**Background**

Builders of small radio-controlled aircraft, cars and boats need a cheap actuator to move control surfaces and steering linkages. We want a micro servo: a one-axis position actuator that turns its output to the angle commanded by the receiver and holds it there under power. We expect to sell 500,000 a year, mostly to kit makers and hobby shops.

**Goals**

- Hold 1.7 kg on a 10 mm arm (0.167 N·m) at stall on 6 V. Lasting loads are about a third of that.
- Turn at 695° per second, unloaded, on 6 V.
- Travel 90° to each side of neutral.
- Draw no more than 4.5 W at 6 V, stalled.
- Weigh no more than 12 g with the lead.
- Cost no more than about US$1.30 ex works.

**Constraints**

- Frame: the body drops from above into a window of 23.5 x 12.5 mm and is held by two 2 mm screws, 28 mm apart.
- Room: at most 18 mm below the frame's upper face, 32 mm in total height and 36 mm in length over everything except the lead.
- Horns: the output takes standard 21-tooth, 4.8 mm micro-servo horns, held by a 2 mm thread-forming screw.
- Receiver: 4.8 to 6 V. Command pulses come every 20 ms, with neutral at 1500 µs and 544 to 2400 µs covering the full travel.
- Lead: three wires, at least 240 mm outside the body, ending in a socket for three 0.64 mm square pins at 2.54 mm pitch.
- Environment: damp outdoor air, but no rain or immersion.

Processes and suppliers are open.

---

**A gear ratio with almost no freedom**

The load is 1.7 kg x 9.81 x 10 mm = 0.167 N·m. At 6 V, 4.5 W allows 0.75 A. A small brushed M10 motor, 10 x 8 x 12 mm, takes that current stalled and runs at 23,500 rpm, or 2,461 rad/s, unloaded. I specify one with little brush friction, which draws at most 0.05 A unloaded. Its 8 Ω then leave 5.6 V / 2,461 x 0.70 A = 1.6 mN·m at stall.

I assume 56% efficiency through the gears, about 86.5% per mesh for four meshes, and allow 0.25 Ω, or 3%, for lead and bridge. Torque then needs a ratio of at least 0.167 / (0.0016 x 0.56 x 0.97) = 192. Speed allows at most 23,500 x 6 / 695 = 203. A motor that draws 0.07 A unloaded would give only 1.5 mN·m and need 205, which is too slow. I choose 49:9, 39:10, 30:10 and 22:7, which multiply to 200.2 and give 0.0016 x 200.2 x 0.56 x 0.97 = 0.174 N·m at stall.

A longer motor would give more torque in hand. A 16 mm can, however, raises everything above it by 4 mm, and the 28.6 mm height becomes 32.6 mm, over the limit.

**Four meshes in a 12 mm body**

Three meshes would save a gear. If the last keeps 22:7, the other two need about 8:1 each. Even with 9 teeth at module 0.2, that means a 72-tooth wheel of 14.4 mm pitch diameter. The first wheel lies at the height of the frame, where the window is 12.5 mm wide.

Four meshes on a row of separate axes also fail. Their centres add up to 5.8 + 3 x 6.1 = 24.1 mm, longer than the window before any wheel is drawn. So I fold the train into two stacks. The first and third gears spin on a fixed pin, and the second spins on the output's own shaft, under the output wheel. The motor stands upright at the far end.

Modules grow with the load: 0.2, 0.25, 0.3 and 0.4. Wheel faces grow too: 0.8, 0.9, 1.8 and 3.5 mm, with 0.25 mm between wheels. At stall the last mesh carries 0.174 N·m / 4.13 mm base radius = 42 N. I estimate 59 MPa at its tooth roots with one tooth bearing, still to be tested; acetal yields at about 65 MPa. Doubling all the faces would add 7 mm and break the height limit.

Brass gears would be stronger. But the four larger gears hold about 0.55 cm³, which is 4.7 g in brass against 0.8 g in acetal. That uses up the mass allowance, and cutting metal teeth works against the cost aim. I mould the four larger gears in acetal, which takes up little water from damp air. The motor pinion is nylon: it is tough enough to press over a knurl, and nylon on acetal suits the fastest mesh.

**Shafts and bearings**

The gear pin is a bought 1 x 11.8 mm needle roller, pressed into the deck. The 42 N acts 6.0 mm above the deck's boss. Held only there, the pin would see 252 N·mm, or about 2,600 MPa, at or past the yield point of hardened steel. So the top case has a lobe beside its tower, with a cap that holds the pin's upper end. The moment falls to 42 x 6.0 x 2.1 / 8.1 = 65 N·mm, about 670 MPa, which hardened bearing steel carries.

For position sensing I use a potentiometer whose steel shaft is also the output's shaft. A separate sensor with a loose coupling would add play between output and wiper. The shaft has a flat that keys the output gear. The 210° track covers the 190° between stops, and 10 bits give 0.2° a step.

The output's upper bearing is the collar of the case, Ø4.9 mm round a Ø4.84 mm journal. A ball bearing would wear better, but the cost aim decides for the plain bore.

A lug on the output gear meets a stop 95° to each side. At a mean radius of 3.3 mm, stall gives 53 N on about 2 mm², or 26 MPa.

**Three shells, pulled straight**

Motor and potentiometer enter from below and the four larger gears from above, with a deck between them. A case split lengthwise would put a seam through the output bearing, the pin's seat and the deck. I therefore use a top case, a middle case with the deck, and a bottom cover, all moulded in ABS. At 500,000 a year the moulds pay for themselves, provided they stay simple: every shell has 0.6° of draft on its main walls and needs no slides.

Draft costs some width. The body grows from 23 x 12 mm at the upper seam to 23.2 x 12.2 mm at the lower one. With the label it is at most 12.35 mm wide, and still passes the window.

The mounting tabs belong to the top case, so the load on the collar bearing reaches the frame without crossing a seam. Their underside is 16.2 mm above the bottom and they span 32 mm.

Four 1.2 x 18 mm screws run up from the cover into the top case and clamp all three shells. Beside the motor, screw and can are only 0.16 mm apart. No wall fits there, so those two screw channels open into the motor's room.

**Board and wires**

The 12.2 x 9.6 mm board hangs under the potentiometer, soldered to its three legs, with four props of the cover behind it. It carries a controller, a 3.3 V regulator and a MOSFET bridge, interlocked so that no input state shorts the supply. Pull-downs keep the motor off during reset.

The lead is a ribbon of three 28 AWG wires, about 275 mm long outside. A tongue on the middle case and a notch in the cover leave 0.9 mm for the 1.1 mm insulation, so a light pull does not reach the solder. Two thin wires reach the motor in slack loops.

**Assembly and service**

I close the lower half first, so that loose gears never have to be turned over. The board and potentiometer go into the middle case from below, then the motor with its pinion; its tags are soldered and the cover is pressed on. From above come the pin, the first, second and third gears, and the output gear, with the potentiometer centred. After greasing, the top case, screws and label follow. To open the servo, slit the label at the seams and undo four screws.

**Check against the brief**

- Stall torque: not shown yet, and to be tested warm. The sum gives 0.174 N·m against 0.167, but the efficiency is assumed: if the gears pass less than 0.56 x 0.167 / 0.174 = 54%, the target is missed. A winding 10 K warmer also uses up the 4% in hand. The output must also stay well below 0.174 x 65 / 59 = 0.19 N·m, where the tooth roots would yield.
- Speed at 6 V: to be tested. The ratio gives 23,500 / 200.2 x 6 = 704°/s before friction in the gears, only 1% over the target. Drag of 0.02 mN·m at the motor uses that up. No ratio mends both torque and speed, so a miss needs gears that lose less, or the buyer's leave for more watts.
- Stall power: 4.5 W by the motor's rating, to be measured with the board.
- Travel: met by the mechanism, which swings ±95° between stops. Reaching ±90° on command is to be tested with the firmware.
- Mass: estimated at 11 g against 12 g, about 1.7 g of it lead, to be weighed. If it is over, the lead needs thinner insulation.
- Window, screws: the body fits, 23.2 x 12.35 mm at the widest, with holes 28 mm apart. Dropping it straight in is missed: the lead leaves through the end wall, and 23.2 + 1.1 = 24.3 mm exceeds 23.5 mm. That end must go in first, tilted, which is to be tested. A thick frame may need a notch for it; the buyer has yet to agree, or the lead's exit must move.
- Depth, height, length: met, 16.2 of 18, 28.6 of 32 and 32 of 36 mm.
- Horn, plug: met by their sizes, 21 teeth on 4.8 mm with a 1.6 mm screw pilot, and three sockets for 0.64 mm pins at 2.54 mm. Lead: met, about 275 mm against at least 240 mm.
- Supply range and pulses: to be tested with the firmware, which is still to be written.
- Lasting load: to be tested. A third of 0.167 N·m puts roughly 19 MPa on the worst tooth roots.
- Damp air: to be tested, since the nylon pinion takes up water. Nothing is sealed, and the gear pin is bearing steel with only grease on it: if it rusts, it must become hardened stainless steel.
- Cost: not costed; quotes must come in before release. Moulded gears, plain bearings and slide-free moulds serve it; the motor's low brush friction may cost more.

Some weak spots stay open. Teeth have little margin at stall, and without a clutch a forced horn can strip them. Wider faces can use the 3.4 mm of height left; whether a slipping horn is needed too is a question for the buyer. There is no current limit: 4.5 W in a 3.2 g motor heats it by about 3 K a second. Left at that, a jammed linkage could end in burns or fire. So the firmware is to cut the motor's voltage to a third once the horn has stood short of its angle for 2 s, in which the motor as a whole warms by about 6 K. That leaves 4.5 / 9 = 0.5 W if the bridge pulses fast enough to keep the current smooth. Full voltage returns when the horn reaches its angle. Until then heavier loads than the lasting ones may push the horn back, and even a lasting load may keep it short until the command comes back to meet it. A horn that stands short may thus hold 1.7 kg for only 2 s, and I must ask the buyer if that is enough. A heating test must still show that the winding bears the 2 s, also when stalls follow each other, and that motor and case bear the 0.5 W for good. Play at the horn is an estimated 2°. The gear bores must hold 0.01 mm, which asks for precision moulds; at ordinary moulding scatter some gears would bind.

design.py (build123d, millimetres) builds the pieces and their assembly, and ends with product, the parts list, where each made piece names the folder of its shop programs. Its other words: bodies: what moves as one, the first standing still; joins: how the copies of a body hold; joints: a tree, each at 0 in the pose drawn; flexible: thin and springy; stops: copies that meet at the end of a range; couples: gears, screws, belts and cables; cables: drawn only; order: each copy with the way it comes from, and how far; show: about six seconds of the product at work; in_place: wound, tied or threaded where it sits; yearly: how many are made in a year; spec: the ratings, loads, sizes and flows of such a product; drives: what moves each axis; tools: tool points with their payload.

FILE: design.py
"""Micro servo: three ABS shells, four spur meshes, motor, potentiometer, board and lead."""

import math

from build123d import *


# Case. Heights count from the underside of the bottom cover.
LENGTH, WIDTH, CORNER_R = 23, 12, 1.3
WALL, THIN_WALL, DRAFT, ROOT_R = 1.05, 1, 0.6, 0.25  # thin: where gears and motor need the height
LOWER_SEAM, UPPER_SEAM, SEAM_BEVEL = 4.7, 14.7, 0.1
DECK_TOP, TOWER_TOP, COLLAR_TOP, EDGE_R, BLEND_R = 20.5, 24.2, 25.4, 0.3, 0.2
TAB_SPAN, TAB_Z, TAB_T, TAB_R = 32, 16.2, 2, 0.8
TAB_HOLE, TAB_PITCH, TAB_SLOT = 2.2, 28, 1.5
TOWER_R, LOBE_R, COLLAR_R, CAP_R = 5.95, 3.05, 4.7, 1.3
RECESS_X, RECESS_L, RECESS_W, RECESS_DEEP = 7.5, 5.3, 10, 0.2
DIMPLE_D, DIMPLE_DEEP = 1.8, 0.25
LABEL_L, LABEL_H, LABEL_T, LABEL_R, LABEL_X = 19, 14.8, 0.1, 0.2, -0.6
HEAD_SEAT, HEAD_RELIEF = 0.6, 2.9  # corner reliefs of the cover: depth, length
LEAN = math.tan(math.radians(DRAFT))
SLIP, PRESS = 0.1, 0.04  # on the width of a moulded seat
CRUSH, CRUSH_R = 0.1, 0.4  # crush ribs: interference on the width, radius

# Axes.
OUTPUT_X, STACK_CENTRES = -5.5, 6.1
MOTOR_CENTRES = 5.8
PIN_X = OUTPUT_X + STACK_CENTRES
MOTOR_X = PIN_X + MOTOR_CENTRES
SWING, STOP_SWING = 90, 95  # as commanded, and to the stops

# Meshes from the motor to the output: module, pinion's teeth, wheel's teeth, pinion's shift, tip radii of pinion and wheel, centres
# Contact ratios are 1.36, 1.37, 1.25 and 1.16. The bearings let the centres open 0.04 to 0.05, which leaves 1.17, 1.21, 1.11 and 1.06.
MESHES = [
    (0.2, 9, 49, 0.6, 1.19, 5, MOTOR_CENTRES),
    (0.25, 10, 39, 0.15, 1.56, 5, STACK_CENTRES),
    (0.3, 10, 30, 0.3, 1.9, 4.75, STACK_CENTRES),
    (0.4, 7, 22, 0.55, 1.95, 4.92, STACK_CENTRES),
]
PRESSURE_ANGLE, BACKLASH, ROOT_ROUND = 20, 0.1, 0.35  # backlash and height of the round root in modules
TIP_ROOM = 0.06  # under every tooth tip
WHEEL_FACE = [0.8, 0.9, 1.8, 3.5]  # first, second, third and output wheel
BOSS_D, BOSS_H, WHEEL_GAP = 2.2, 0.2, 0.25  # thrust bosses at both ends of the gear pin, and the gap from wheel to wheel
WHEEL_Z = [UPPER_SEAM + BOSS_H + sum(WHEEL_FACE[:k]) + k * WHEEL_GAP for k in range(len(WHEEL_FACE))]
END_FLOAT, RUN = 0.1, 0.03  # play of a loose gear along its shaft and in its bore, which a lapped core pin holds to 0.01
GATES, GATE_CIRCLE_R, WELL_D, WELL_DEEP = 3, 2.8, 1.2, 0.3  # wells under the wheels hide the stubs of the gates
LOW_ROOM_R, GEAR_ROOM_R, LOBE_ROOM_R = 5.15, 5.1, 2.2  # reliefs round the first two wheels, the last two and the last pinion
CEILING, TOWER_CEILING = DECK_TOP - RECESS_DEEP - WALL, TOWER_TOP - THIN_WALL
PINION_Z, PINION_FACE, PINION_BORE = 14.8, 1.6, 0.98

# Output. The spline takes the 21-tooth, 4.8 mm horns of 9 g servos and their 2 mm thread-forming screw.
SPLINE_D, SPLINE_TOP, SPLINE_EDGE = 4.8, 28.6, 1
SPLINE_TEETH, SPLINE_ROOT, HORN_PILOT, HORN_DEEP = 21, 4.4, 1.6, 4
JOURNAL_D, COLLAR_BORE, THRUST_D = 4.84, 4.9, 5.6
# The stop lug rises into a track under the collar. It meets each stop on 2 mm2, with 26 MPa at stall
LUG_ANGLE, LUG_R, LUG_GAP, STOP_ANGLE = 30, 4.8, 0.15, 35
TRACK_R, TRACK_TOP = 3.9, COLLAR_TOP - THIN_WALL
HUB_D, CORED_D, CORED_DEEP, GATE_RING_D = 3.4, 5.6, 2.2, 7.5  # underside of the output wheel, with a ring well for its gates
KEY_PRESS, STEM_SLIP = 0.015, 0.01  # tight on the flat only, so that the gear pulls off with about 30 N

# Gear pin and screws.
PIN_D, PIN_L, PIN_Z = 1, 11.8, 12.5  # a needle roller
PIN_SEAT, PIN_SOCKET = 0.99, 1.01  # pressed into the deck, and steadied by the cap
SCREW_X, SCREW_Y, SCREW_HEAD, SCREW_HEAD_H = 10, 4.5, 2.6, 0.6
SCREW_D, SCREW_L, SCREW_PITCH = 1.2, 18, 0.4
SCREW_PILOT, SCREW_CLEAR, POST_R, PAD_R = 0.95, 1.35, 1.7, 2.2
SCREWS = [(sx * SCREW_X, sy * SCREW_Y) for sx in (-1, 1) for sy in (-1, 1)]

# Motor, size M10. Its solder tags leave the brush cap sideways, into the room under the board
MOTOR_D, MOTOR_FLATS, MOTOR_L, MOTOR_CAP = 10, 8, 12, 2
MOTOR_NOSE_D, MOTOR_NOSE_H, MOTOR_TAIL_D, MOTOR_TAIL_H = 4, 0.7, 3, 0.4
MOTOR_SHAFT_D, MOTOR_SHAFT_L, MOTOR_TAG_Y, MOTOR_TAG_L = 1, 2.7, 2.2, 1.5
KNURL_RIDGES, KNURL_H, KNURL_L = 12, 0.04, 1.2
SEAT_TOP, SEAT_DEEP = UPPER_SEAM - THIN_WALL, 3  # the motor lies against the underside of the gear deck
MOTOR_ROOM = 0.25  # under its end, for the tolerance of its length
MOTOR_TAG_Z = SEAT_TOP - MOTOR_L + MOTOR_CAP / 2

# Potentiometer with its own shaft, which is fast to the wiper and carries the second and the output gear
POT_L, POT_W, POT_H, POT_CORNER, POT_TOP = 8.8, 8.6, 3.6, 2.3, 13.2
BUSH_D, BUSH_H = 3.2, 1.4  # the shaft's bearing, pressed into the deck
SHAFT_D, STEM_D, STEM_FLAT, STEM_KEY, STEM_TOP = 2, 1.4, 1.1, 2, 22.8
FOOT_L, FOOT_W, FOOT_H = 4, 0.6, 1.5  # it stands on the board, over the chips
POT_LEG_X, POT_LEG_PITCH, POT_LEG_L = -3.6, 1.5, 3

# Board, and the ribs, pegs and lips of the shells
BOARD_X, BOARD_L, BOARD_W, BOARD_T = -4.2, 12.2, 9.6, 0.8
BOARD_R, BOARD_NOTCH = 3, 1.85  # its corners clear the forks and the screw posts
BOARD_Z = POT_TOP - POT_H - FOOT_H - BOARD_T
RIB_T, RIB_REACH = 0.9, 4.4  # reach: from the centre line
LIP_H, LIP_L, LIP_BEVEL = 0.7, 3, 0.2
LIP_INSET = WALL + (RIB_T - PRESS) / 2  # the top case is a light press on the lips, and stays on until it is screwed
PEG_X, PEG_T, PEG_H = 2.3, 1.1, 1.2  # the cover's two pegs are a light press in forks of the middle case
FORK_XS = [PEG_X + side * ((PEG_T + RIB_T - PRESS) / 2 + PEG_H * LEAN) for side in (-1, 1)]
PROP_XS = [OUTPUT_X + side * (FOOT_L - PEG_T) / 2 for side in (-1, 1)]  # the cover backs the board under the potentiometer's feet

LEAD_D, LEAD_Z, INNER_D = 1.1, 2.3, 0.5
NOTCH_W, LEAD_SQUEEZE = 3 * LEAD_D + 0.3, 0.2  # the tongue grips the insulation
LEAD_BEND, INNER_BEND = 3.4, 1.6
# Solder holes on the board, from its centre, and their drills
LEAD_PADS = [(5, -1.5), (5, 0), (5, 1.5)]  # signal, plus, ground
POT_PADS = [(OUTPUT_X + POT_LEG_X - BOARD_X, k * POT_LEG_PITCH) for k in (-1, 0, 1)]  # 3.3 V, wiper, ground
MOTOR_PADS = [(4.5, 3.2), (4.5, -3.2)]
LEAD_HOLE, POT_HOLE, MOTOR_HOLE = 0.7, 0.85, 0.5
# The hank: x, y, z of the red wire, and the way across the ribbon to the white one.
HANK = [
    (-13.5, 0, 2.4, 0, -1, 0.2), (-15.3, 0.2, 2.9, 0, -0.9, 0.5), (-17.2, 0.6, 3.7, 0.1, -0.7, 0.7), (-19.4, 1.6, 4.8, 0.2, -0.4, 0.9),
    (-20.8, 3.1, 5.6, 0.1, -0.5, 0.9), (-21.5, 4.6, 6.6, -0.1, -0.5, 0.9), (-22, 8.2, 8.3, -0.3, -0.4, 0.9), (-21.1, 11.1, 10, -0.4, -0.3, 0.8),
    (-19.8, 12.5, 11.1, -0.4, -0.2, 0.9), (-17.9, 14.1, 12.4, -0.3, -0.3, 0.9), (-16.9, 16.4, 13.4, -0.1, -0.3, 0.9), (-17.5, 18.5, 13.9, 0.1, -0.1, 1),
    (-19.4, 19.7, 14, 0, 0.1, 1), (-21.3, 19.6, 13.7, -0.3, 0, 1), (-23.2, 18, 13, -0.3, -0.2, 0.9), (-24.2, 14.9, 11.8, -0.2, -0.3, 0.9),
    (-24.2, 10.9, 10.4, -0.1, -0.4, 0.9), (-23.6, 7.5, 9, -0.2, -0.5, 0.8), (-22.9, 4.9, 7.2, -0.2, -0.7, 0.7), (-21.9, 2.8, 5.2, 0.2, -0.6, 0.7),
    (-20.2, 1, 2.6, 0, -0.6, 0.8), (-18.8, -1.4, 1.7, -0.2, -0.3, 0.9), (-17.7, -6.6, 0.7, -1, 0, -0.1), (-18.5, -10, 1.3, -0.9, 0.4, 0),
    (-20.1, -12.9, 0.8, -0.8, 0.5, -0.1), (-21.5, -15, 0.7, -0.7, 0.8, 0), (-22.8, -15.6, 1.1, 0.1, 1, 0.2), (-25.3, -14.5, 2.2, 0.7, 0.6, 0.4),
    (-27.4, -11.2, 4, 0.9, 0.2, 0.4), (-28.3, -6.7, 5.3, 1, -0.1, 0.3), (-27.6, -2.2, 6.3, 0.9, -0.3, 0.3), (-26.4, 1.3, 7, 0.8, -0.3, 0.5),
    (-26, 4.2, 7.9, 0.7, -0.3, 0.6), (-26, 7.9, 9.4, 0.7, -0.2, 0.7), (-26.7, 11.6, 10.7, 1, 0, 0.2), (-27, 15.1, 12.4, 1, 0, -0.1),
    (-26.5, 18.9, 13.2, 0.9, -0.3, 0.2), (-25.1, 21.7, 12.3, 0.8, -0.3, 0.5), (-23.6, 22.8, 10.3, 0.9, -0.2, 0.4), (-22.8, 22.2, 8.3, 0.9, -0.2, 0.4),
    (-23, 19.6, 6.6, 0.9, -0.2, 0.5), (-24.5, 16.5, 8.3, 1, -0.1, 0.2), (-24.7, 5.7, 7.2, -0.2, -0.2, -1), (-23.4, -1.1, 6.8, 0.9, 0.2, 0.3),
    (-21.7, -7.8, 8.9, 0.9, 0.3, 0.1), (-20, -13.7, 10.6, 0.9, 0.3, 0.2), (-18.6, -17.1, 10.7, 0.9, 0.3, 0.2), (-18.1, -19.1, 9.5, 1, 0.1, 0),
    (-18.4, -20.5, 7.1, 0.9, 0.2, -0.3), (-19.8, -19.5, 4.3, 0.9, 0.2, -0.3), (-20.8, -15.8, 3.1, 0.9, 0.1, -0.4), (-21.8, -10.4, 2.4, 0.9, 0.1, -0.4),
    (-23.2, -4.8, 1, 0.9, 0.3, -0.4), (-25, -0.8, 1.7, 0.8, 0.4, -0.4), (-25.7, 2.5, 3.4, 0.8, 0.4, -0.5), (-26, 5.5, 5.2, 0.8, 0.4, -0.5),
    (-26.5, 10, 7.3, 0.6, 0.5, -0.7), (-27.7, 13.5, 9.2, 0.7, 0.4, -0.6), (-28.1, 17.3, 10.6, 0.9, 0.1, -0.4), (-27.6, 21.4, 10.7, 0.9, -0.2, -0.3),
    (-26.4, 25.8, 8.5, 0.9, -0.4, -0.2), (-25.4, 31.7, 2.4, 0.6, -0.4, 0.7), (-21.8, 21.7, 4.2, 0.7, 0.1, 0.7), (-22.8, 10.5, 7.2, 0.7, -0.5, -0.5),
    (-23.6, 1.5, 3.2, 0.7, 0.6, -0.5),
]

# Plug: the 3-way receiver plug of model servos, for 0.64 square pins at 2.54.
PLUG_L, PLUG_W, PLUG_T, PLUG_PITCH = 14, 7.8, 2.6, 2.54
PLUG_BAND_L, PLUG_BAND, PLUG_KEY = 2.5, 0.25, 0.5
CONTACT_W, CONTACT_BOX, CONTACT_L, CONTACT_X = 1.6, 6, 11, 2
PLUG_AT = Location((-22.9, -4.5, 3.75)) * Rot(Z=-72) * Rot(Y=-10) * Rot(X=-22)

# Tie: half axes of the bundle, strip, and its turns as (angle, lift off the bundle, place along the hank).
TIE_A, TIE_B, TIE_W, TIE_T = 3.7, 3.1, 2.8, 0.5
TIE_TURNS = [(0, 1.5, 0.4), (25, 0.5, 1.3), (55, 0.1, 1.9), (90, 0, 2), (180, 0, 1.9), (270, 0, 0.4), (360, 0, -1.2), (450, 0, -1.7), (540, 0, -1.7), (630, 0.55, -1.9), (720, 0.6, -1.9), (810, 0.6, -0.2), (900, 0.6, 0.7), (940, 0.6, 0.9)]
TIE_AT = Location((-24.1, 7, 7.4)) * Rot(Z=3) * Rot(X=22)

UP, DOWN = (Align.CENTER, Align.CENTER, Align.MIN), (Align.CENTER, Align.CENTER, Align.MAX)


def level(z, base=0):
    """The plane at height z, in a piece whose origin lies at height base."""
    return Plane.XY.offset(z - base)


def polar(r, angle):
    return r * math.cos(angle), r * math.sin(angle)


def involute(angle):
    return math.tan(angle) - angle


def case_outline(grow=0.0):
    with BuildSketch(mode=Mode.PRIVATE) as outline:
        RectangleRounded(LENGTH + 2 * grow, WIDTH + 2 * grow, CORNER_R + grow)
    return outline.sketch


def room_outline(grow=0.0, post=POST_R):
    """Inside of a shell, between its four screw posts."""
    with BuildSketch(mode=Mode.PRIVATE) as room:
        Rectangle(LENGTH - 2 * WALL + 2 * grow, WIDTH - 2 * WALL + 2 * grow)
        with Locations(*SCREWS):
            Circle(post, mode=Mode.SUBTRACT)
    return room.sketch


def screw_channels(d):
    """Beside the motor no wall fits between screw and can, so these two ways open into its room."""
    with BuildSketch(mode=Mode.PRIVATE) as channels:
        for y in (-SCREW_Y, SCREW_Y):
            SlotCenterPoint((SCREW_X + (MOTOR_X - SCREW_X) / 5, y * 4 / 5), (SCREW_X, y), d)
    return channels.sketch


def side_ribs(places, thick):
    """Ribs on both long walls, at these places along the case."""
    with BuildSketch(mode=Mode.PRIVATE) as ribs:
        with Locations(*((x, side * (RIB_REACH + WALL / 2)) for x in places for side in (-1, 1))):
            Rectangle(thick, WALL)
    return ribs.sketch


def motor_outline(grow=0.0):
    with BuildSketch(mode=Mode.PRIVATE) as can:
        Circle(MOTOR_D / 2 + grow)
        Rectangle(MOTOR_FLATS + 2 * grow, 2 * MOTOR_D, mode=Mode.INTERSECT)
    return can.sketch


def pot_outline(grow=0.0):
    with BuildSketch(mode=Mode.PRIVATE) as body:
        Rectangle(POT_L + 2 * grow, POT_W + 2 * grow)
        chamfer(body.vertices(), POT_CORNER)
    return body.sketch


def flatted(d, across):
    """A round with one flat, which faces +x."""
    with BuildSketch(mode=Mode.PRIVATE) as section:
        Circle(d / 2)
        with Locations((across, 0)):
            Rectangle(d, d, mode=Mode.SUBTRACT)
    return section.sketch


def sector(inner, outer, start, end):
    a, m, b = (math.radians(t) for t in (start, (start + end) / 2, end))
    with BuildSketch(mode=Mode.PRIVATE) as ring:
        with BuildLine():
            ThreePointArc(polar(inner, a), polar(inner, m), polar(inner, b))
            Line(polar(inner, b), polar(outer, b))
            ThreePointArc(polar(outer, b), polar(outer, m), polar(outer, a))
            Line(polar(outer, a), polar(inner, a))
        make_face()
    return ring.sketch


def gear_outline(module, teeth, shift, root, tip, first):
    """Involute teeth with round roots, between two radii; the first tooth points along the angle first."""
    pressure, pitch = math.radians(PRESSURE_ANGLE), math.tau / teeth
    base, foot = module * teeth / 2 * math.cos(pressure), root + ROOT_ROUND * module
    thick = (math.pi / 2 + 2 * shift * math.tan(pressure) - BACKLASH / 2) / teeth + involute(pressure)
    start = max(base, foot)
    flank = [(r, thick - involute(math.acos(base / r))) for r in (start + (tip - start) * (k / 4) ** 1.5 for k in range(5))]
    low, high = flank[0][1], flank[-1][1]
    with BuildLine(mode=Mode.PRIVATE) as tooth:
        for side in (-1, 1):
            Spline(*(polar(r, side * half) for r, half in flank))
            if base > foot:
                Line(polar(foot, side * low), polar(base, side * low))
        ThreePointArc(polar(tip, -high), (tip, 0), polar(tip, high))
        ThreePointArc(polar(foot, low), polar(root, pitch / 2), polar(foot, pitch - low))
    rim = Wire([edge.rotate(Axis.Z, first + k * 360 / teeth) for k in range(teeth) for edge in tooth.edges()])
    return Face(rim)


def pinion_outline(mesh, toward):
    """A tooth points toward the wheel that it drives."""
    module, teeth, _, shift, tip, wheel_tip, centres = MESHES[mesh]
    return gear_outline(module, teeth, shift, centres - wheel_tip - TIP_ROOM, tip, toward)


def wheel_outline(mesh, toward):
    """A gap faces the pinion; the shift is what the centres leave over."""
    module, small, teeth, small_shift, small_tip, tip, centres = MESHES[mesh]
    pressure = math.radians(PRESSURE_ANGLE)
    working = math.acos(module * (small + teeth) / 2 * math.cos(pressure) / centres)
    shift = (involute(working) - involute(pressure)) * (small + teeth) / 2 / math.tan(pressure) - small_shift
    return gear_outline(module, teeth, shift, centres - small_tip - TIP_ROOM, tip, toward + 180 / teeth)


def make_top_case():
    at = lambda z: level(z, UPPER_SEAM)
    with BuildPart() as case:
        with BuildSketch(at(TAB_Z)):
            RectangleRounded(TAB_SPAN, WIDTH, TAB_R)
        extrude(amount=TAB_T, taper=DRAFT)
        fillet(case.edges().group_by(Axis.Z)[-1], EDGE_R / 2)
        extrude(at(TAB_Z) * case_outline(), amount=DECK_TOP - TAB_Z, taper=DRAFT)
        fillet(case.edges().group_by(Axis.Z)[-1], EDGE_R)
        extrude(at(UPPER_SEAM) * case_outline(), amount=TAB_Z - UPPER_SEAM)
        chamfer(case.edges().group_by(Axis.Z)[0], SEAM_BEVEL)

        # Tower over the output wheel, and the lobe over the last pinion.
        with BuildSketch(at(DECK_TOP - EDGE_R)) as tower:
            with Locations((OUTPUT_X, 0)):
                Circle(TOWER_R)
            with Locations((PIN_X, 0)):
                Circle(LOBE_R)
            fillet([v for v in tower.vertices() if abs(v.Y) > 1], EDGE_R)
        extrude(amount=TOWER_TOP - DECK_TOP + EDGE_R, taper=DRAFT)
        fillet(case.edges().group_by(Axis.Z)[-1], EDGE_R)

        # Collar, the output's bearing, with a low web to the cap over the gear pin.
        with Locations((OUTPUT_X, 0, TOWER_TOP - UPPER_SEAM)):
            Cylinder(COLLAR_R, COLLAR_TOP - TOWER_TOP, align=UP)
        with Locations((PIN_X, 0, TOWER_TOP - UPPER_SEAM)):
            Cylinder(CAP_R, COLLAR_TOP - TOWER_TOP, align=UP)
        fillet(case.edges().group_by(Axis.Z)[-1], EDGE_R * 2 / 3)
        with BuildSketch(at(TOWER_TOP)):
            with Locations((PIN_X - CAP_R, 0)):
                Rectangle(2 * CAP_R, 1.8 * CAP_R)
        extrude(amount=(COLLAR_TOP - TOWER_TOP) / 2)

        # Blends at the feet of collar and cap, and of tower and lobe.
        shelf = case.faces().filter_by(Plane.XY).sort_by_distance((OUTPUT_X - COLLAR_R - EDGE_R, 0, TOWER_TOP - UPPER_SEAM))[0]
        fillet(shelf.inner_wires()[0].edges(), BLEND_R)
        arcs = case.edges().filter_by(GeomType.CIRCLE).filter_by_position(Axis.Z, DECK_TOP - UPPER_SEAM - 0.01, DECK_TOP - UPPER_SEAM + 0.01)
        fillet(arcs.filter_by_position(Axis.Y, WALL - WIDTH / 2, WIDTH / 2 - WALL), BLEND_R)

        # Recess in the deck, with its dimple.
        with BuildSketch(at(DECK_TOP)):
            with Locations((RECESS_X, 0)):
                RectangleRounded(RECESS_L + RECESS_DEEP, RECESS_W + RECESS_DEEP, 0.6)
        extrude(amount=-RECESS_DEEP, taper=45, mode=Mode.SUBTRACT)
        with Locations((RECESS_X, 0, DECK_TOP - RECESS_DEEP - UPPER_SEAM)):
            Cone(DIMPLE_D / 2 - DIMPLE_DEEP, DIMPLE_D / 2, DIMPLE_DEEP, align=DOWN, mode=Mode.SUBTRACT)

        # Slotted mounting holes.
        with BuildSketch(at(TAB_Z)):
            with GridLocations(TAB_PITCH, 0, 2, 1):
                Circle(TAB_HOLE / 2)
            with GridLocations(TAB_SPAN, 0, 2, 1):
                Rectangle(TAB_SPAN - TAB_PITCH, TAB_SLOT)
        extrude(amount=TAB_T, mode=Mode.SUBTRACT)

        # Gear room, relieved at the tips of the wheels
        extrude(at(UPPER_SEAM) * room_outline(post=SCREW_PILOT / 2 + RIB_T), amount=CEILING - UPPER_SEAM, taper=DRAFT, mode=Mode.SUBTRACT)
        low = [(PIN_X, LOW_ROOM_R, WHEEL_Z[1]), (OUTPUT_X, LOW_ROOM_R, WHEEL_Z[2])]
        for x, r, top in (*low, (PIN_X, GEAR_ROOM_R, CEILING), (OUTPUT_X, GEAR_ROOM_R, TOWER_CEILING), (PIN_X, LOBE_ROOM_R, TOWER_CEILING)):
            with Locations((x, 0)):
                Cone(r, r - (top - UPPER_SEAM) * LEAN, top - UPPER_SEAM, align=UP, mode=Mode.SUBTRACT)
        fillet(case.faces().filter_by(Plane.XY).sort_by_distance((OUTPUT_X, 0, TOWER_CEILING - UPPER_SEAM))[0].edges(), ROOT_R)

        with Locations((RECESS_X, 0, CEILING - UPPER_SEAM)):  # keeps the wall even under the dimple
            Cone(DIMPLE_D / 2, DIMPLE_D / 2 + 2 * DIMPLE_DEEP, DIMPLE_DEEP, align=DOWN)

        # Track of the output gear's lug, with a stop at each end, and the boss over the third gear
        reach = 180 - STOP_SWING - LUG_ANGLE / 2
        for start in (reach - STOP_ANGLE, -reach):
            stop = sector(THRUST_D / 2 + END_FLOAT, GEAR_ROOM_R + 0.1, start, start + STOP_ANGLE)
            extrude(at(TOWER_CEILING) * Pos(OUTPUT_X, 0) * stop, amount=TOWER_CEILING - WHEEL_Z[3] - WHEEL_FACE[3] - LUG_GAP, dir=(0, 0, -1))
        track = sector(SPLINE_ROOT / 2, TRACK_R, reach, 360 - reach)
        extrude(at(TOWER_CEILING) * Pos(OUTPUT_X, 0) * track, amount=TRACK_TOP - TOWER_CEILING, dir=(0, 0, 1), mode=Mode.SUBTRACT)
        with Locations((PIN_X, 0, TOWER_CEILING - UPPER_SEAM)):
            Cylinder(BOSS_D / 2, BOSS_H, align=DOWN)

        # Output bearing, socket of the gear pin and screw pilots, each with a lead-in from below.
        with Locations(Plane((OUTPUT_X, 0, TOWER_CEILING - UPPER_SEAM), z_dir=(0, 0, -1))):
            CounterSinkHole(COLLAR_BORE / 2, COLLAR_BORE / 2 + 0.1, COLLAR_TOP - TOWER_CEILING, 90)
        with Locations(Plane((PIN_X, 0, TOWER_CEILING - BOSS_H - UPPER_SEAM), z_dir=(0, 0, -1))):
            CounterSinkHole(PIN_SOCKET / 2, PIN_D / 2 + 0.15, COLLAR_TOP - THIN_WALL - TOWER_CEILING + BOSS_H, 60)
        with Locations(*(Plane((x, y, 0), z_dir=(0, 0, -1)) for x, y in SCREWS)):
            CounterSinkHole(SCREW_PILOT / 2, SCREW_CLEAR / 2, CEILING - UPPER_SEAM, 60)
    return case.part


def make_middle_case():
    at = lambda z: level(z, LOWER_SEAM)
    high, step = UPPER_SEAM - LOWER_SEAM, SEAT_TOP - SEAT_DEEP
    with BuildPart() as case:
        extrude(case_outline(high * LEAN), amount=high, taper=DRAFT)
        chamfer(case.edges().group_by(Axis.Z)[-1], SEAM_BEVEL)

        # Room for board and wires, which ends round the motor
        grow = (step - LOWER_SEAM) * LEAN
        with BuildSketch():
            add(room_outline(grow))
            with Locations((MOTOR_X, 0)):
                Rectangle(LENGTH, WIDTH, align=(Align.MIN, Align.CENTER), mode=Mode.SUBTRACT)
                add(motor_outline(grow + SLIP / 2))
        extrude(amount=step - LOWER_SEAM, taper=DRAFT, mode=Mode.SUBTRACT)

        # Seats of potentiometer and motor, each with four crush ribs on its flats
        rib = 2 * CRUSH_R - CRUSH
        with BuildSketch(at(step)):
            with Locations((OUTPUT_X, 0)):
                add(pot_outline(SLIP / 2))
                with GridLocations(POT_L - 2 * POT_CORNER - 1, POT_W + rib, 2, 2):
                    Circle(CRUSH_R, mode=Mode.SUBTRACT)
        extrude(amount=POT_TOP - step, mode=Mode.SUBTRACT)
        with BuildSketch(at(step)):
            with Locations((MOTOR_X, 0)):
                add(motor_outline(SLIP / 2))
                with GridLocations(MOTOR_FLATS + rib, MOTOR_FLATS / 2, 2, 2):
                    Circle(CRUSH_R, mode=Mode.SUBTRACT)
        extrude(amount=SEAT_DEEP, mode=Mode.SUBTRACT)

        # Two corings between the seats keep the walls even
        with BuildSketch(at(step)) as corings:
            with Locations(((OUTPUT_X + MOTOR_X) / 2, 0)):
                Rectangle(POT_L, 2 * RIB_REACH - SLIP)
                Rectangle(POT_L, PIN_D + 2 * WALL, mode=Mode.SUBTRACT)
            with Locations((OUTPUT_X, 0)):
                add(offset(pot_outline(SLIP / 2), WALL, mode=Mode.PRIVATE), mode=Mode.SUBTRACT)
            with Locations((MOTOR_X, 0)):
                add(motor_outline(SLIP / 2 + WALL), mode=Mode.SUBTRACT)
            fillet(corings.vertices().group_by(Axis.Y)[0] + corings.vertices().group_by(Axis.Y)[-1], EDGE_R)
        extrude(amount=SEAT_DEEP, mode=Mode.SUBTRACT)

        # Forks for the cover's pegs, and the tongue that grips the lead in its notch
        extrude(at(step) * side_ribs(FORK_XS, RIB_T + 2 * grow), amount=LOWER_SEAM - step, taper=DRAFT)
        with BuildSketch():
            with Locations((WALL / 2 - LENGTH / 2 - (high + grow / LEAN) * LEAN / 2, 0)):
                Rectangle(WALL + high * LEAN - grow, NOTCH_W - SLIP)
        extrude(amount=LEAD_Z + (LEAD_D - LEAD_SQUEEZE) / 2 - LOWER_SEAM)

        # Lips that locate the top case, and the boss under the first gear
        with BuildSketch(at(UPPER_SEAM)):
            with GridLocations(LENGTH - 2 * LIP_INSET, 0, 2, 1):
                Rectangle(RIB_T, 2 * (SCREW_Y - POST_R) - 1)
            with GridLocations(2 * (SCREW_X - POST_R) - LIP_L, WIDTH - 2 * LIP_INSET, 2, 2):
                Rectangle(LIP_L, RIB_T)
        extrude(amount=LIP_H)
        chamfer(case.edges().group_by(Axis.Z)[-1], LIP_BEVEL)
        with Locations((PIN_X, 0, high)):
            Cylinder(BOSS_D / 2, BOSS_H, align=UP)

        # Bores of the three axes, and the ways of the screws
        with Locations((PIN_X, 0, WHEEL_Z[0] - LOWER_SEAM)):
            CounterSinkHole(PIN_SEAT / 2, PIN_D / 2 + 0.15, WHEEL_Z[0] - PIN_Z, 60)
        with Locations(Plane((OUTPUT_X, 0, POT_TOP - LOWER_SEAM), z_dir=(0, 0, -1))):
            CounterSinkHole((BUSH_D - PRESS) / 2, BUSH_D / 2 + 0.2, UPPER_SEAM - POT_TOP, 90)
        with Locations(Plane((MOTOR_X, 0, SEAT_TOP - LOWER_SEAM), z_dir=(0, 0, -1))):
            CounterSinkHole((MOTOR_NOSE_D + RUN) / 2, MOTOR_NOSE_D / 2 + 0.2, THIN_WALL, 90)
        with Locations(*SCREWS):
            Cone(SCREW_CLEAR / 2 + high * LEAN, SCREW_CLEAR / 2, high, align=UP, mode=Mode.SUBTRACT)
        extrude(screw_channels(SCREW_CLEAR + 2 * high * LEAN + 0.02), amount=SEAT_TOP - LOWER_SEAM, taper=DRAFT, mode=Mode.SUBTRACT)
    return case.part


def make_bottom_cover():
    rim = (UPPER_SEAM - LOWER_SEAM) * LEAN
    with BuildPart() as cover:
        extrude(level(LOWER_SEAM) * case_outline(rim), amount=-LOWER_SEAM, taper=DRAFT)
        fillet(cover.edges().group_by(Axis.Z)[0], EDGE_R)

        # Corner reliefs with sloping sides for the screw heads.
        for x, y in SCREWS:
            for z, reach in ((0, HEAD_RELIEF + HEAD_SEAT), (HEAD_SEAT, HEAD_RELIEF)):
                with BuildSketch(level(z)):
                    with Locations((math.copysign(LENGTH / 2, x), math.copysign(WIDTH / 2, y))):
                        RectangleRounded(2 * reach, 2 * reach, reach + SCREW_X - LENGTH / 2)
            loft(mode=Mode.SUBTRACT)

        # Room for the wires and the motor's end, with a lead-in at the rim
        with BuildSketch(level(LOWER_SEAM)):
            add(room_outline(rim))
            with Locations((MOTOR_X, 0)):
                add(motor_outline(rim + SLIP / 2))
        extrude(amount=WALL - LOWER_SEAM, taper=DRAFT, mode=Mode.SUBTRACT)
        fillet(cover.edges().filter_by_position(Axis.Z, WALL - 0.01, WALL + 0.01), ROOT_R)
        for room in (room_outline(rim + LIP_BEVEL, POST_R - LIP_BEVEL), Pos(MOTOR_X, 0) * motor_outline(rim + SLIP / 2 + LIP_BEVEL)):
            extrude(level(LOWER_SEAM) * room, amount=-2 * LIP_BEVEL, taper=45, mode=Mode.SUBTRACT)

        # Pads keep the floor even over the reliefs. They stop short of the motor, and trap it
        pad_top = SEAT_TOP - MOTOR_L - MOTOR_ROOM
        extrude(level(LOWER_SEAM) * screw_channels(SCREW_CLEAR + SLIP), amount=pad_top - LOWER_SEAM, taper=DRAFT, mode=Mode.SUBTRACT)
        with BuildSketch(level(WALL)):
            with Locations(*SCREWS):
                Circle(PAD_R)
            add(case_outline(-WALL / 2), mode=Mode.INTERSECT)
        extrude(amount=pad_top - WALL)

        # Pegs for the forks, and props that lead into the middle case and back the board
        for places, top in (([PEG_X], LOWER_SEAM + PEG_H), (PROP_XS, BOARD_Z - SLIP)):
            root = PEG_T + 2 * (top - WALL) * LEAN
            extrude(level(WALL) * side_ribs(places, root), amount=LOWER_SEAM - WALL, taper=DRAFT)
            with BuildSketch(level(WALL)):
                with Locations(*((x, 0) for x in places)):
                    with GridLocations(0, WIDTH - 2 * WALL - PEG_T, 1, 2):
                        Rectangle(root, root)
            extrude(amount=top - WALL, taper=DRAFT)
            chamfer(cover.edges().group_by(Axis.Z)[-1], LIP_BEVEL)

        # Notch for the lead, and the screw holes.
        with Locations((-LENGTH / 2, 0, LEAD_Z - (LEAD_D - LEAD_SQUEEZE) / 2)):
            Box(3 * WALL, NOTCH_W, LOWER_SEAM, align=UP, mode=Mode.SUBTRACT)
        with Locations(*SCREWS):
            Cone(SCREW_CLEAR / 2, SCREW_CLEAR / 2 + LOWER_SEAM * LEAN, LOWER_SEAM, align=UP, mode=Mode.SUBTRACT)
    return cover.part


def make_label():
    with BuildPart() as label:
        with BuildSketch():
            RectangleRounded(LABEL_L, LABEL_H, LABEL_R)
        extrude(amount=LABEL_T)
    return label.part


def make_output_gear():
    at = lambda z: level(z, WHEEL_Z[3])
    face, shoulder = WHEEL_FACE[3], TOWER_CEILING - END_FLOAT - WHEEL_Z[3]
    pitch, top = math.tau / SPLINE_TEETH, SPLINE_TOP - WHEEL_Z[3]
    with BuildPart() as gear:
        # Spline with a rounded end, on the journal that runs in the collar.
        with BuildSketch(at(COLLAR_TOP)):
            corners = ((SPLINE_ROOT, -0.42), (SPLINE_D, -0.14), (SPLINE_D, 0.14), (SPLINE_ROOT, 0.42))
            Polygon(*(polar(d / 2, (k + part) * pitch) for k in range(SPLINE_TEETH) for d, part in corners), align=None)
        extrude(amount=SPLINE_TOP - COLLAR_TOP)
        with BuildSketch(Plane.XZ) as crown:
            Rectangle(SPLINE_D / 2 + 0.05, top, align=Align.MIN)
            fillet(crown.vertices().group_by(Axis.Y)[-1].sort_by(Axis.X)[-1], SPLINE_EDGE)
        revolve(axis=Axis.Z, mode=Mode.INTERSECT)
        Cylinder(JOURNAL_D / 2, COLLAR_TOP - WHEEL_Z[3], align=UP)

        # Wheel, thrust shoulder and stop lug
        extrude(wheel_outline(3, 0), amount=face, dir=(0, 0, 1))
        Cylinder(THRUST_D / 2, shoulder, align=UP)
        for reach, roof in ((LUG_R, TOWER_CEILING), (TRACK_R - END_FLOAT, TRACK_TOP)):
            lug = sector(SPLINE_ROOT / 2, reach, 180 - LUG_ANGLE / 2, 180 + LUG_ANGLE / 2)
            extrude(level(face) * lug, amount=roof - LUG_GAP - WHEEL_Z[3] - face, dir=(0, 0, 1))
        for d, deep in ((GATE_RING_D, WELL_DEEP), (CORED_D, CORED_DEEP)):
            with BuildSketch():
                Circle(d / 2)
                Circle(HUB_D / 2, mode=Mode.SUBTRACT)
            extrude(amount=deep, mode=Mode.SUBTRACT)

        # Keyed bore that bottoms on the tip of the shaft, and the pilot of the horn screw
        extrude(flatted(STEM_D - KEY_PRESS, STEM_FLAT - KEY_PRESS), amount=STEM_TOP - WHEEL_Z[3], mode=Mode.SUBTRACT)
        with Locations(Plane((0, 0, 0), z_dir=(0, 0, -1))):
            CounterSinkHole((STEM_D + STEM_SLIP) / 2, STEM_D / 2 + 0.15, STEM_TOP - STEM_KEY + END_FLOAT - WHEEL_Z[3], 60)
        with Locations((0, 0, top)):
            CounterSinkHole(HORN_PILOT / 2, HORN_PILOT / 2 + 0.2, HORN_DEEP, 90)
    return gear.part


def compound_gear(mesh, toward_pinion, top, bore):
    """The wheel of one mesh under the pinion of the next, loose on its shaft"""
    high = top - WHEEL_Z[mesh]
    with BuildPart() as gear:
        extrude(wheel_outline(mesh, toward_pinion), amount=WHEEL_FACE[mesh], dir=(0, 0, 1))
        extrude(level(WHEEL_FACE[mesh]) * pinion_outline(mesh + 1, 0 if mesh == 1 else 180), amount=high - WHEEL_FACE[mesh], dir=(0, 0, 1))
        with Locations(Plane((0, 0, 0), z_dir=(0, 0, -1))):
            CounterSinkHole(bore / 2, bore / 2 + 0.1, high, 90)
        with PolarLocations(GATE_CIRCLE_R, GATES):
            Cone(WELL_D / 2 + WELL_DEEP, WELL_D / 2, WELL_DEEP, align=UP, mode=Mode.SUBTRACT)
    return gear.part


def make_first_gear():
    return compound_gear(0, 0, WHEEL_Z[2], PIN_D + RUN)


def make_second_gear():
    return compound_gear(1, 0, WHEEL_Z[3] - END_FLOAT, STEM_D + RUN)


def make_third_gear():
    return compound_gear(2, 180, TOWER_CEILING - BOSS_H - END_FLOAT, PIN_D + RUN)


def make_motor_pinion():
    with BuildPart() as pinion:
        extrude(pinion_outline(0, 180), amount=PINION_FACE, dir=(0, 0, 1))
        Cylinder(PINION_BORE / 2, PINION_FACE, align=UP, mode=Mode.SUBTRACT)
    return pinion.part


def make_gear_pin():
    with BuildPart() as pin:
        Cylinder(PIN_D / 2, PIN_L, align=UP)
        chamfer(pin.edges().filter_by(GeomType.CIRCLE), 0.1)
    return pin.part


def make_case_screw():
    with BuildPart() as screw:
        Cylinder(SCREW_HEAD / 2, SCREW_HEAD_H, align=UP)
        fillet(screw.edges().group_by(Axis.Z)[-1], 0.3)
        Cylinder(SCREW_D / 2, SCREW_L, align=DOWN)
        chamfer(screw.edges().group_by(Axis.Z)[0], 0.25)
        with BuildSketch(level(SCREW_HEAD_H)):  # cross recess, size 00
            Rectangle(1.3, 0.3)
            Rectangle(0.3, 1.3)
        extrude(amount=-0.4, mode=Mode.SUBTRACT)
    return screw.part


def make_motor():
    with BuildPart() as motor:
        extrude(motor_outline(), amount=MOTOR_CAP - MOTOR_L)
        fillet(motor.edges().group_by(Axis.Z)[-1], 0.5)
        extrude(level(MOTOR_CAP - MOTOR_L) * motor_outline(-0.1), amount=-MOTOR_CAP)
        chamfer(motor.edges().group_by(Axis.Z)[0], 0.2)
        Cylinder(MOTOR_NOSE_D / 2, MOTOR_NOSE_H, align=UP)
        with Locations((0, 0, -MOTOR_L)):
            Cylinder(MOTOR_TAIL_D / 2, MOTOR_TAIL_H, align=DOWN)
        with Locations((-MOTOR_FLATS / 2, 0, MOTOR_TAG_Z - SEAT_TOP)):
            with GridLocations(0, 2 * MOTOR_TAG_Y, 1, 2):
                Box(2 * MOTOR_TAG_L, 1, 0.2)
        with Locations((0, 0, MOTOR_NOSE_H)):
            Cylinder(MOTOR_SHAFT_D / 2 + 0.02, MOTOR_L + MOTOR_NOSE_H, align=DOWN, mode=Mode.SUBTRACT)
    return motor.part


def make_motor_shaft():
    with BuildPart() as shaft:
        with Locations((0, 0, -MOTOR_L)):
            Cylinder(MOTOR_SHAFT_D / 2, MOTOR_L + MOTOR_SHAFT_L, align=UP)
        chamfer(shaft.edges().group_by(Axis.Z)[-1], 0.1)
        with BuildSketch(level(PINION_Z + (PINION_FACE - KNURL_L) / 2, SEAT_TOP)):  # straight knurl under the pinion
            Polygon(*(polar(MOTOR_SHAFT_D / 2 + KNURL_H * (-1) ** k, k * math.pi / KNURL_RIDGES) for k in range(2 * KNURL_RIDGES)), align=None)
        extrude(amount=KNURL_L)
    return shaft.part


def make_potentiometer():
    with BuildPart() as pot:
        extrude(pot_outline(), amount=-POT_H)
        chamfer(pot.edges().group_by(Axis.Z)[-1], 0.3)
        Cylinder(BUSH_D / 2, BUSH_H, align=UP)
        chamfer(pot.edges().group_by(Axis.Z)[-1], 0.15)
        with Locations((0, 0, BUSH_H)):
            Cylinder(SHAFT_D / 2 + 0.01, BUSH_H + POT_H, align=DOWN, mode=Mode.SUBTRACT)
        with Locations((0, 0, -POT_H)):
            with GridLocations(0, POT_W - FOOT_W, 1, 2):
                Box(FOOT_L, FOOT_W, FOOT_H, align=DOWN)
        with Locations((POT_LEG_X, 0, -POT_H)):
            with GridLocations(0, POT_LEG_PITCH, 1, 3):
                Box(0.3, 0.6, POT_LEG_L, align=DOWN)
    return pot.part


def make_pot_shaft():
    """The second gear rests on its shoulder, and its flat keys the output gear."""
    with BuildPart() as shaft:
        with Locations((0, 0, -POT_H)):
            Cylinder(SHAFT_D / 2, WHEEL_Z[1] - POT_TOP + POT_H, align=UP)
        Cylinder(STEM_D / 2, STEM_TOP - POT_TOP, align=UP)
        chamfer(shaft.edges().group_by(Axis.Z)[-1], 0.15)
        with Locations((STEM_FLAT, 0, STEM_TOP - POT_TOP)):
            Box(STEM_D, STEM_D, STEM_KEY, align=DOWN, mode=Mode.SUBTRACT)
    return shaft.part


def board_outline():
    with BuildSketch(mode=Mode.PRIVATE) as outline:
        Rectangle(BOARD_L, BOARD_W)
        fillet(outline.vertices().group_by(Axis.X)[-1], BOARD_R)
        with Locations(*((x - BOARD_X, y) for x, y in SCREWS if x < 0)):
            Circle(BOARD_NOTCH, mode=Mode.SUBTRACT)
    return outline.sketch


def make_board():
    with BuildPart() as board:
        extrude(board_outline(), amount=BOARD_T)
        for places, d in ((LEAD_PADS, LEAD_HOLE), (POT_PADS, POT_HOLE), (MOTOR_PADS, MOTOR_HOLE)):
            with Locations(*places):
                Hole(d / 2)
    return board.part


def make_plug():
    with BuildPart() as plug:
        with BuildSketch(Plane.YZ) as section:
            Rectangle(PLUG_W, PLUG_T)
            chamfer(section.vertices().group_by(Axis.Y)[0], PLUG_KEY)
        extrude(amount=PLUG_L)
        chamfer(plug.edges().group_by(Axis.X)[-1], 0.15)
        with BuildSketch(Plane.YZ):
            RectangleRounded(PLUG_W + 2 * PLUG_BAND, PLUG_T + 2 * PLUG_BAND, 0.2)
        extrude(amount=PLUG_BAND_L)

        # Three chambers, each with its pin entry and the window of its latch.
        with BuildSketch(Plane.YZ):
            with GridLocations(PLUG_PITCH, 0, 3, 1):
                Rectangle(CONTACT_W, CONTACT_W)
        extrude(amount=CONTACT_X + CONTACT_L, mode=Mode.SUBTRACT)
        for y in (-PLUG_PITCH, 0, PLUG_PITCH):
            with BuildSketch(Plane.YZ.offset(PLUG_L)):
                with Locations((y, 0)):
                    Rectangle(1.9, 1.7)
            extrude(amount=CONTACT_X + CONTACT_L - PLUG_L, taper=20, mode=Mode.SUBTRACT)
            with Locations((CONTACT_X + CONTACT_L - CONTACT_BOX, y, 0)):
                Box(2.6, 1.4, PLUG_T, align=UP, mode=Mode.SUBTRACT)
    return plug.part


def make_contact():
    with BuildPart() as contact:
        with BuildSketch(Plane.YZ):
            Circle(CONTACT_W / 2 - 0.1)
            Circle(LEAD_D / 2, mode=Mode.SUBTRACT)
        extrude(amount=CONTACT_L - CONTACT_BOX)
        with BuildSketch(Plane.YZ.offset(CONTACT_L - CONTACT_BOX)):
            Rectangle(CONTACT_W, CONTACT_W)
            Rectangle(0.64, 0.64, mode=Mode.SUBTRACT)
        extrude(amount=CONTACT_BOX)
    return contact.part


def make_tie():
    """A flat strip wound two and a half times round the hank, which runs along y."""
    turns = Edge.make_spline([Vector(t) for t in TIE_TURNS], parameters=[t[0] for t in TIE_TURNS])
    with BuildPart() as tie:
        for k in range(48):
            angle, lift, along = turns.position_at(k / 47)
            c, s = polar(1, math.radians(angle))
            centre = Vector(-(TIE_A + TIE_T / 2 + lift) * c, along, (TIE_B + TIE_T / 2 + lift) * s)
            with BuildSketch(Plane(centre, x_dir=(0, 1, 0), z_dir=(s, 0, c))):
                RectangleRounded(TIE_W * min(1, 0.3 + 0.5 * k), TIE_T, 0.2)
        loft()
    return tie.part


def wire(d, finish, points):
    """A cable of the frame through points, heading at each midway between its neighbours."""
    points = [Vector(p) for p in points]
    legs = [(b - a).normalized() for a, b in zip(points, points[1:])]
    ways = [legs[0], *((a + b).normalized() for a, b in zip(legs, legs[1:])), legs[-1]]
    return {"d": d, "finish": finish, "through": [["frame", list(p), list(w)] for p, w in zip(points, ways)]}


def lead_wire(side, finish):
    """From its solder hole through the notch and the hank into its contact. Side: 1 white, 0 red, -1 black."""
    x, y = LEAD_PADS[1 - side]
    bend = [Vector(BOARD_X + x - LEAD_BEND, -side * LEAD_D, LEAD_Z + LEAD_BEND) + Vector(math.cos(t), 0, -math.sin(t)) * LEAD_BEND for t in map(math.radians, (0, 30, 60, 90))]
    inside = [(BOARD_X + x, y, BOARD_Z), *bend, (WALL - LENGTH / 2, -side * LEAD_D, LEAD_Z), (-LENGTH / 2 - 0.4, -side * LEAD_D, LEAD_Z)]
    hank = [Vector(row[:3]) + Vector(row[3:]).normalized() * side * LEAD_D for row in HANK]
    plug = [(PLUG_AT * Pos(along, side * PLUG_PITCH)).position for along in (-0.3, CONTACT_X + 2)]
    return wire(LEAD_D, finish, inside + hank + plug)


def motor_wire(k):
    """From its solder hole to the motor's tag, in a slack loop beside the lead."""
    x, y = BOARD_X + MOTOR_PADS[k][0] - INNER_BEND, MOTOR_PADS[k][1]
    arc = lambda z, angles: [Vector(x, y, z) + Vector(math.cos(t), 0, math.sin(t)) * INNER_BEND for t in map(math.radians, angles)]
    tag = (MOTOR_X - (MOTOR_FLATS + MOTOR_TAG_L) / 2, math.copysign(MOTOR_TAG_Y, y), MOTOR_TAG_Z - INNER_D / 2)
    return wire(INNER_D, "white plastic", arc(BOARD_Z, (0, -45, -90)) + arc(BOARD_Z - 2 * INNER_BEND, (135, 180, 225, 270)) + [tag])

if __name__ == "__main__":
    screw, contact = make_case_screw(), make_contact()
    label_z = TAB_Z - LABEL_H / 2
    assembly = Compound(children=[
        Location((0, 0, UPPER_SEAM)) * make_top_case(),  # Top case-1
        Location((0, 0, LOWER_SEAM)) * make_middle_case(),  # Middle case-1
        Location((0, 0, 0)) * make_bottom_cover(),  # Bottom cover-1
        Location((LABEL_X, -WIDTH / 2 - (UPPER_SEAM - label_z) * LEAN, label_z), (90 - DRAFT, 0, 0)) * make_label(),  # Label-1
        *[Location((x, y, HEAD_SEAT), (180, 0, 0)) * screw for x, y in SCREWS],  # Case screw
        Location((OUTPUT_X, 0, WHEEL_Z[3])) * make_output_gear(),  # Output gear-1
        Location((PIN_X, 0, WHEEL_Z[2])) * make_third_gear(),  # Third gear-1
        Location((OUTPUT_X, 0, WHEEL_Z[1])) * make_second_gear(),  # Second gear-1
        Location((PIN_X, 0, WHEEL_Z[0])) * make_first_gear(),  # First gear-1
        Location((PIN_X, 0, PIN_Z)) * make_gear_pin(),  # Gear pin-1
        Location((MOTOR_X, 0, PINION_Z)) * make_motor_pinion(),  # Motor pinion-1
        Location((MOTOR_X, 0, SEAT_TOP)) * make_motor(),  # Motor-1
        Location((MOTOR_X, 0, SEAT_TOP)) * make_motor_shaft(),  # Motor shaft-1
        Location((OUTPUT_X, 0, POT_TOP)) * make_potentiometer(),  # Potentiometer-1
        Location((OUTPUT_X, 0, POT_TOP)) * make_pot_shaft(),  # Potentiometer shaft-1
        Location((BOARD_X, 0, BOARD_Z)) * make_board(),  # Control board-1
        PLUG_AT * make_plug(),  # Plug-1
        *[PLUG_AT * Location((CONTACT_X, k * PLUG_PITCH, 0)) * contact for k in (1, 0, -1)],  # Plug contact
        TIE_AT * make_tie(),  # Tie-1
    ])

MOTOR = "brushed DC motor M10, 10 x 8 x 12, knurled 1 mm shaft, side solder tags, varistor ring, 6 V, 23500 rpm, no load 0.05 A, stall 0.75 A 1.6 mN m"
POT = "servo potentiometer 9 mm for board mounting, with bush and flatted 1.4 mm steel shaft, 5k linear, 210 deg"
PLUG = "servo plug, 3 crimp sockets, 2.54 mm pitch, 3 A"
RATIOS = [-wheel / pinion for _, pinion, wheel, *_ in MESHES]
# Stall puts 30, 54, 56 and 59 MPa on the tooth roots of the four meshes, with one tooth bearing; acetal yields at 65.
STALL = 0.174  # N m at 6 V: 1.6 mN m x 200.2 x 56 %, less 3 % in lead and bridge
LOAD = 0.167  # N m: 1.7 kg on a 10 mm arm; the lasting load is a third of it
SPEED = 695  # degrees a second at 6 V, unloaded; 555 at 4.8 V
SCREW_NAMES = [f"Case screw-{k + 1}" for k in range(len(SCREWS))]
CONTACTS = [f"Plug contact-{k}" for k in (1, 2, 3)]
ABOVE, BELOW = [0, 0, 1], [0, 0, -1]

product = {
    "name": "Micro servo",
    "yearly": 500000,
    "pieces": {
        "Top case": {"folder": "top_case", "material": "ABS", "finish": "#1c1c1c plastic"},
        "Middle case": {"folder": "middle_case", "material": "ABS", "finish": "#1c1c1c plastic"},
        "Bottom cover": {"folder": "bottom_cover", "material": "ABS", "finish": "#1c1c1c plastic"},
        "Label": {"folder": "label", "material": "PET", "finish": "#e4e4e8 plastic"},
        "Output gear": {"folder": "output_gear", "material": "acetal (POM)", "finish": "#f0eeea plastic"},
        "Third gear": {"folder": "third_gear", "material": "acetal (POM)", "finish": "white plastic"},
        "Second gear": {"folder": "second_gear", "material": "acetal (POM)", "finish": "#f0eeea plastic"},
        "First gear": {"folder": "first_gear", "material": "acetal (POM)", "finish": "white plastic"},
        "Motor pinion": {"folder": "motor_pinion", "material": "PA6", "finish": "white plastic"},
        "Control board": {"folder": "control_board", "material": "FR4", "finish": "green plastic"},
        "Gear pin": {"bought": "needle roller 1 x 11.8, hardened and ground", "material": "bearing steel 100Cr6", "finish": "steel", "grams": 0.07},
        "Case screw": {"bought": "thread-forming screw 1.2 x 18, flat pan head, cross recess, nickel-plated", "material": "steel", "finish": "nickel", "grams": 0.17,
                       "threads": [{"male": True, "d": SCREW_D, "pitch": -SCREW_PITCH, "from": [0, 0, 5 - SCREW_L], "to": [0, 0, -SCREW_L]}]},
        "Motor": {"bought": MOTOR, "material": "steel", "finish": "zinc steel", "grams": 3.2},
        "Motor shaft": {"bought": MOTOR, "material": "steel", "finish": "steel", "grams": 0.1},  # the armature's mass is counted with the can
        "Potentiometer": {"bought": POT, "material": "PBT", "finish": "#7cc46a plastic", "grams": 0.45},
        "Potentiometer shaft": {"bought": POT, "material": "steel", "finish": "nickel", "grams": 0.24},
        "Plug": {"bought": PLUG, "material": "PA66", "finish": "#242424 plastic", "grams": 0.2},
        "Plug contact": {"bought": PLUG, "material": "brass", "finish": "gold", "grams": 0.06},
        "Tie": {"bought": "twist tie 2.8 x 70, plastic-coated wire", "material": "PVC", "finish": "#242424 plastic", "grams": 0.15, "flexible": True},
    },
    "bodies": {
        "frame": ["Middle case-1"],
        "output": ["Output gear-1", "Potentiometer shaft-1"],
        "third gear": ["Third gear-1"],
        "second gear": ["Second gear-1"],
        "first gear": ["First gear-1"],
        "rotor": ["Motor shaft-1", "Motor pinion-1"],
    },
    "joins": [
        ["Motor-1", "Middle case-1", "press"],  # on crush ribs, and trapped by the cover
        ["Potentiometer-1", "Middle case-1", "press"],  # by its bush; crush ribs keep it from turning
        ["Control board-1", "Potentiometer-1", "solder"],  # on its three legs, and backed by the cover
        ["Gear pin-1", "Middle case-1", "press"],
        ["Motor pinion-1", "Motor shaft-1", "press"],  # on the knurl
        ["Output gear-1", "Potentiometer shaft-1", "press"],  # keyed by the flat, and trapped by the tower
        ["Label-1", "Middle case-1", "glue"],  # it sticks to top case and cover too, and is slit at the seams to open them
    ],
    "joints": [
        {"name": "output", "type": "hinge", "on": "frame", "moves": "output", "at": [OUTPUT_X, 0, TOWER_TOP], "axis": ABOVE, "range": [-STOP_SWING, STOP_SWING]},
        {"name": "third gear", "type": "hinge", "on": "frame", "moves": "third gear", "at": [PIN_X, 0, WHEEL_Z[2]], "axis": ABOVE},
        # The second gear spins loose on the potentiometer shaft; its angle is counted from the frame
        {"name": "second gear", "type": "hinge", "on": "frame", "moves": "second gear", "at": [OUTPUT_X, 0, WHEEL_Z[1]], "axis": ABOVE},
        {"name": "first gear", "type": "hinge", "on": "frame", "moves": "first gear", "at": [PIN_X, 0, WHEEL_Z[0]], "axis": ABOVE},
        {"name": "rotor", "type": "hinge", "on": "frame", "moves": "rotor", "at": [MOTOR_X, 0, SEAT_TOP], "axis": ABOVE},
    ],
    "stops": [{"joint": "output", "at": end, "between": ["Output gear-1", "Top case-1"]} for end in (-STOP_SWING, STOP_SWING)],
    "couples": [
        {"follows": "third gear", "drive": "output", "ratio": RATIOS[3], "between": ["Third gear-1", "Output gear-1"]},
        {"follows": "second gear", "drive": "third gear", "ratio": RATIOS[2], "between": ["Second gear-1", "Third gear-1"]},
        {"follows": "first gear", "drive": "second gear", "ratio": RATIOS[1], "between": ["First gear-1", "Second gear-1"]},
        {"follows": "rotor", "drive": "first gear", "ratio": RATIOS[0], "between": ["Motor pinion-1", "First gear-1"]},
    ],
    "drives": [{"joint": "output", "by": ["Motor-1", "Motor shaft-1"], "rated": LOAD / 3, "peak": STALL, "speed": SPEED, "brake": False}],
    "tools": [{"on": "Output gear-1", "at": [OUTPUT_X, 0, SPLINE_TOP], "payload_kg": 1.7}],
    # Supply: 4.8 to 6 V from the receiver, 0.75 A at stall, by the red and black wires to J1.2 and J1.3.
    # 3.3 V: regulator U2, 5 mA, for controller U1 and the potentiometer.
    # Command: white wire to J1.1, through R1 to the controller. Without pulses the motor coasts; there is no fuse or stop button. After 2 s of stall the firmware cuts the motor's voltage to a third.
    # Motor: bridge Q1 to Q4 (5 A), whose high sides Q5 and Q6 interlock with the low ones; R7 and R8 hold it off in reset; two white wires from J2.
    # Potentiometer: RV1, soldered into the board; its wiper goes to the controller's 10-bit converter, 0.2 degrees a step.
    "cables": [lead_wire(1, "#e6e0d0 plastic"), lead_wire(0, "#c8242e plastic"), lead_wire(-1, "#262626 plastic"), *map(motor_wire, range(2))],
    "order": [
        {"put": ["Middle case-1"]},
        {"group": "board", "steps": [
            {"put": ["Control board-1"]},  # programmed, with the lead and both motor wires soldered in
            {"put": ["Potentiometer-1", "Potentiometer shaft-1"], "from": ABOVE, "travel": 4}]},
        {"put": ["@board"], "from": BELOW, "travel": 22},
        {"group": "motor", "steps": [
            {"put": ["Motor-1", "Motor shaft-1"]},
            {"put": ["Motor pinion-1"], "from": ABOVE, "travel": 4}]},
        {"put": ["@motor"], "from": BELOW, "travel": 16},  # its tags stand clear of the rim, where the two wires are soldered on
        {"put": ["Bottom cover-1"], "from": BELOW, "travel": 8},
        {"put": ["Gear pin-1"], "from": ABOVE, "travel": 12},
        {"put": ["First gear-1"], "from": ABOVE, "travel": 12},
        {"put": ["Second gear-1"], "from": ABOVE, "travel": 10},
        {"put": ["Third gear-1"], "from": ABOVE, "travel": 10},
        {"put": ["Output gear-1"], "from": ABOVE, "travel": 8},  # the teeth and both shafts are greased
        {"put": ["Top case-1"], "from": ABOVE, "travel": 16},
        {"put": SCREW_NAMES, "from": BELOW, "travel": 20},
        {"put": ["Label-1"], "from": [0, -1, 0], "travel": 5},
        {"put": ["Plug-1", *CONTACTS], "from": ABOVE, "travel": 30},  # it comes crimped to the lead
        {"put": ["Tie-1"], "in_place": "wound"},
    ],
    "show": [
        {"move": {"output": SWING}, "seconds": 1.2},
        {"move": {"output": -SWING}, "seconds": 2},
        {"move": {"output": SWING / 2}, "seconds": 1.2},
        {"move": {"output": -SWING / 2}, "seconds": 0.9},
        {"move": {"output": 0}, "seconds": 0.7},
    ],
    "spec": {"grams": 9, "volts": 6, "watts": 4.5, "loads": [{"joint": "output", "newton_metres": LOAD}]},
}
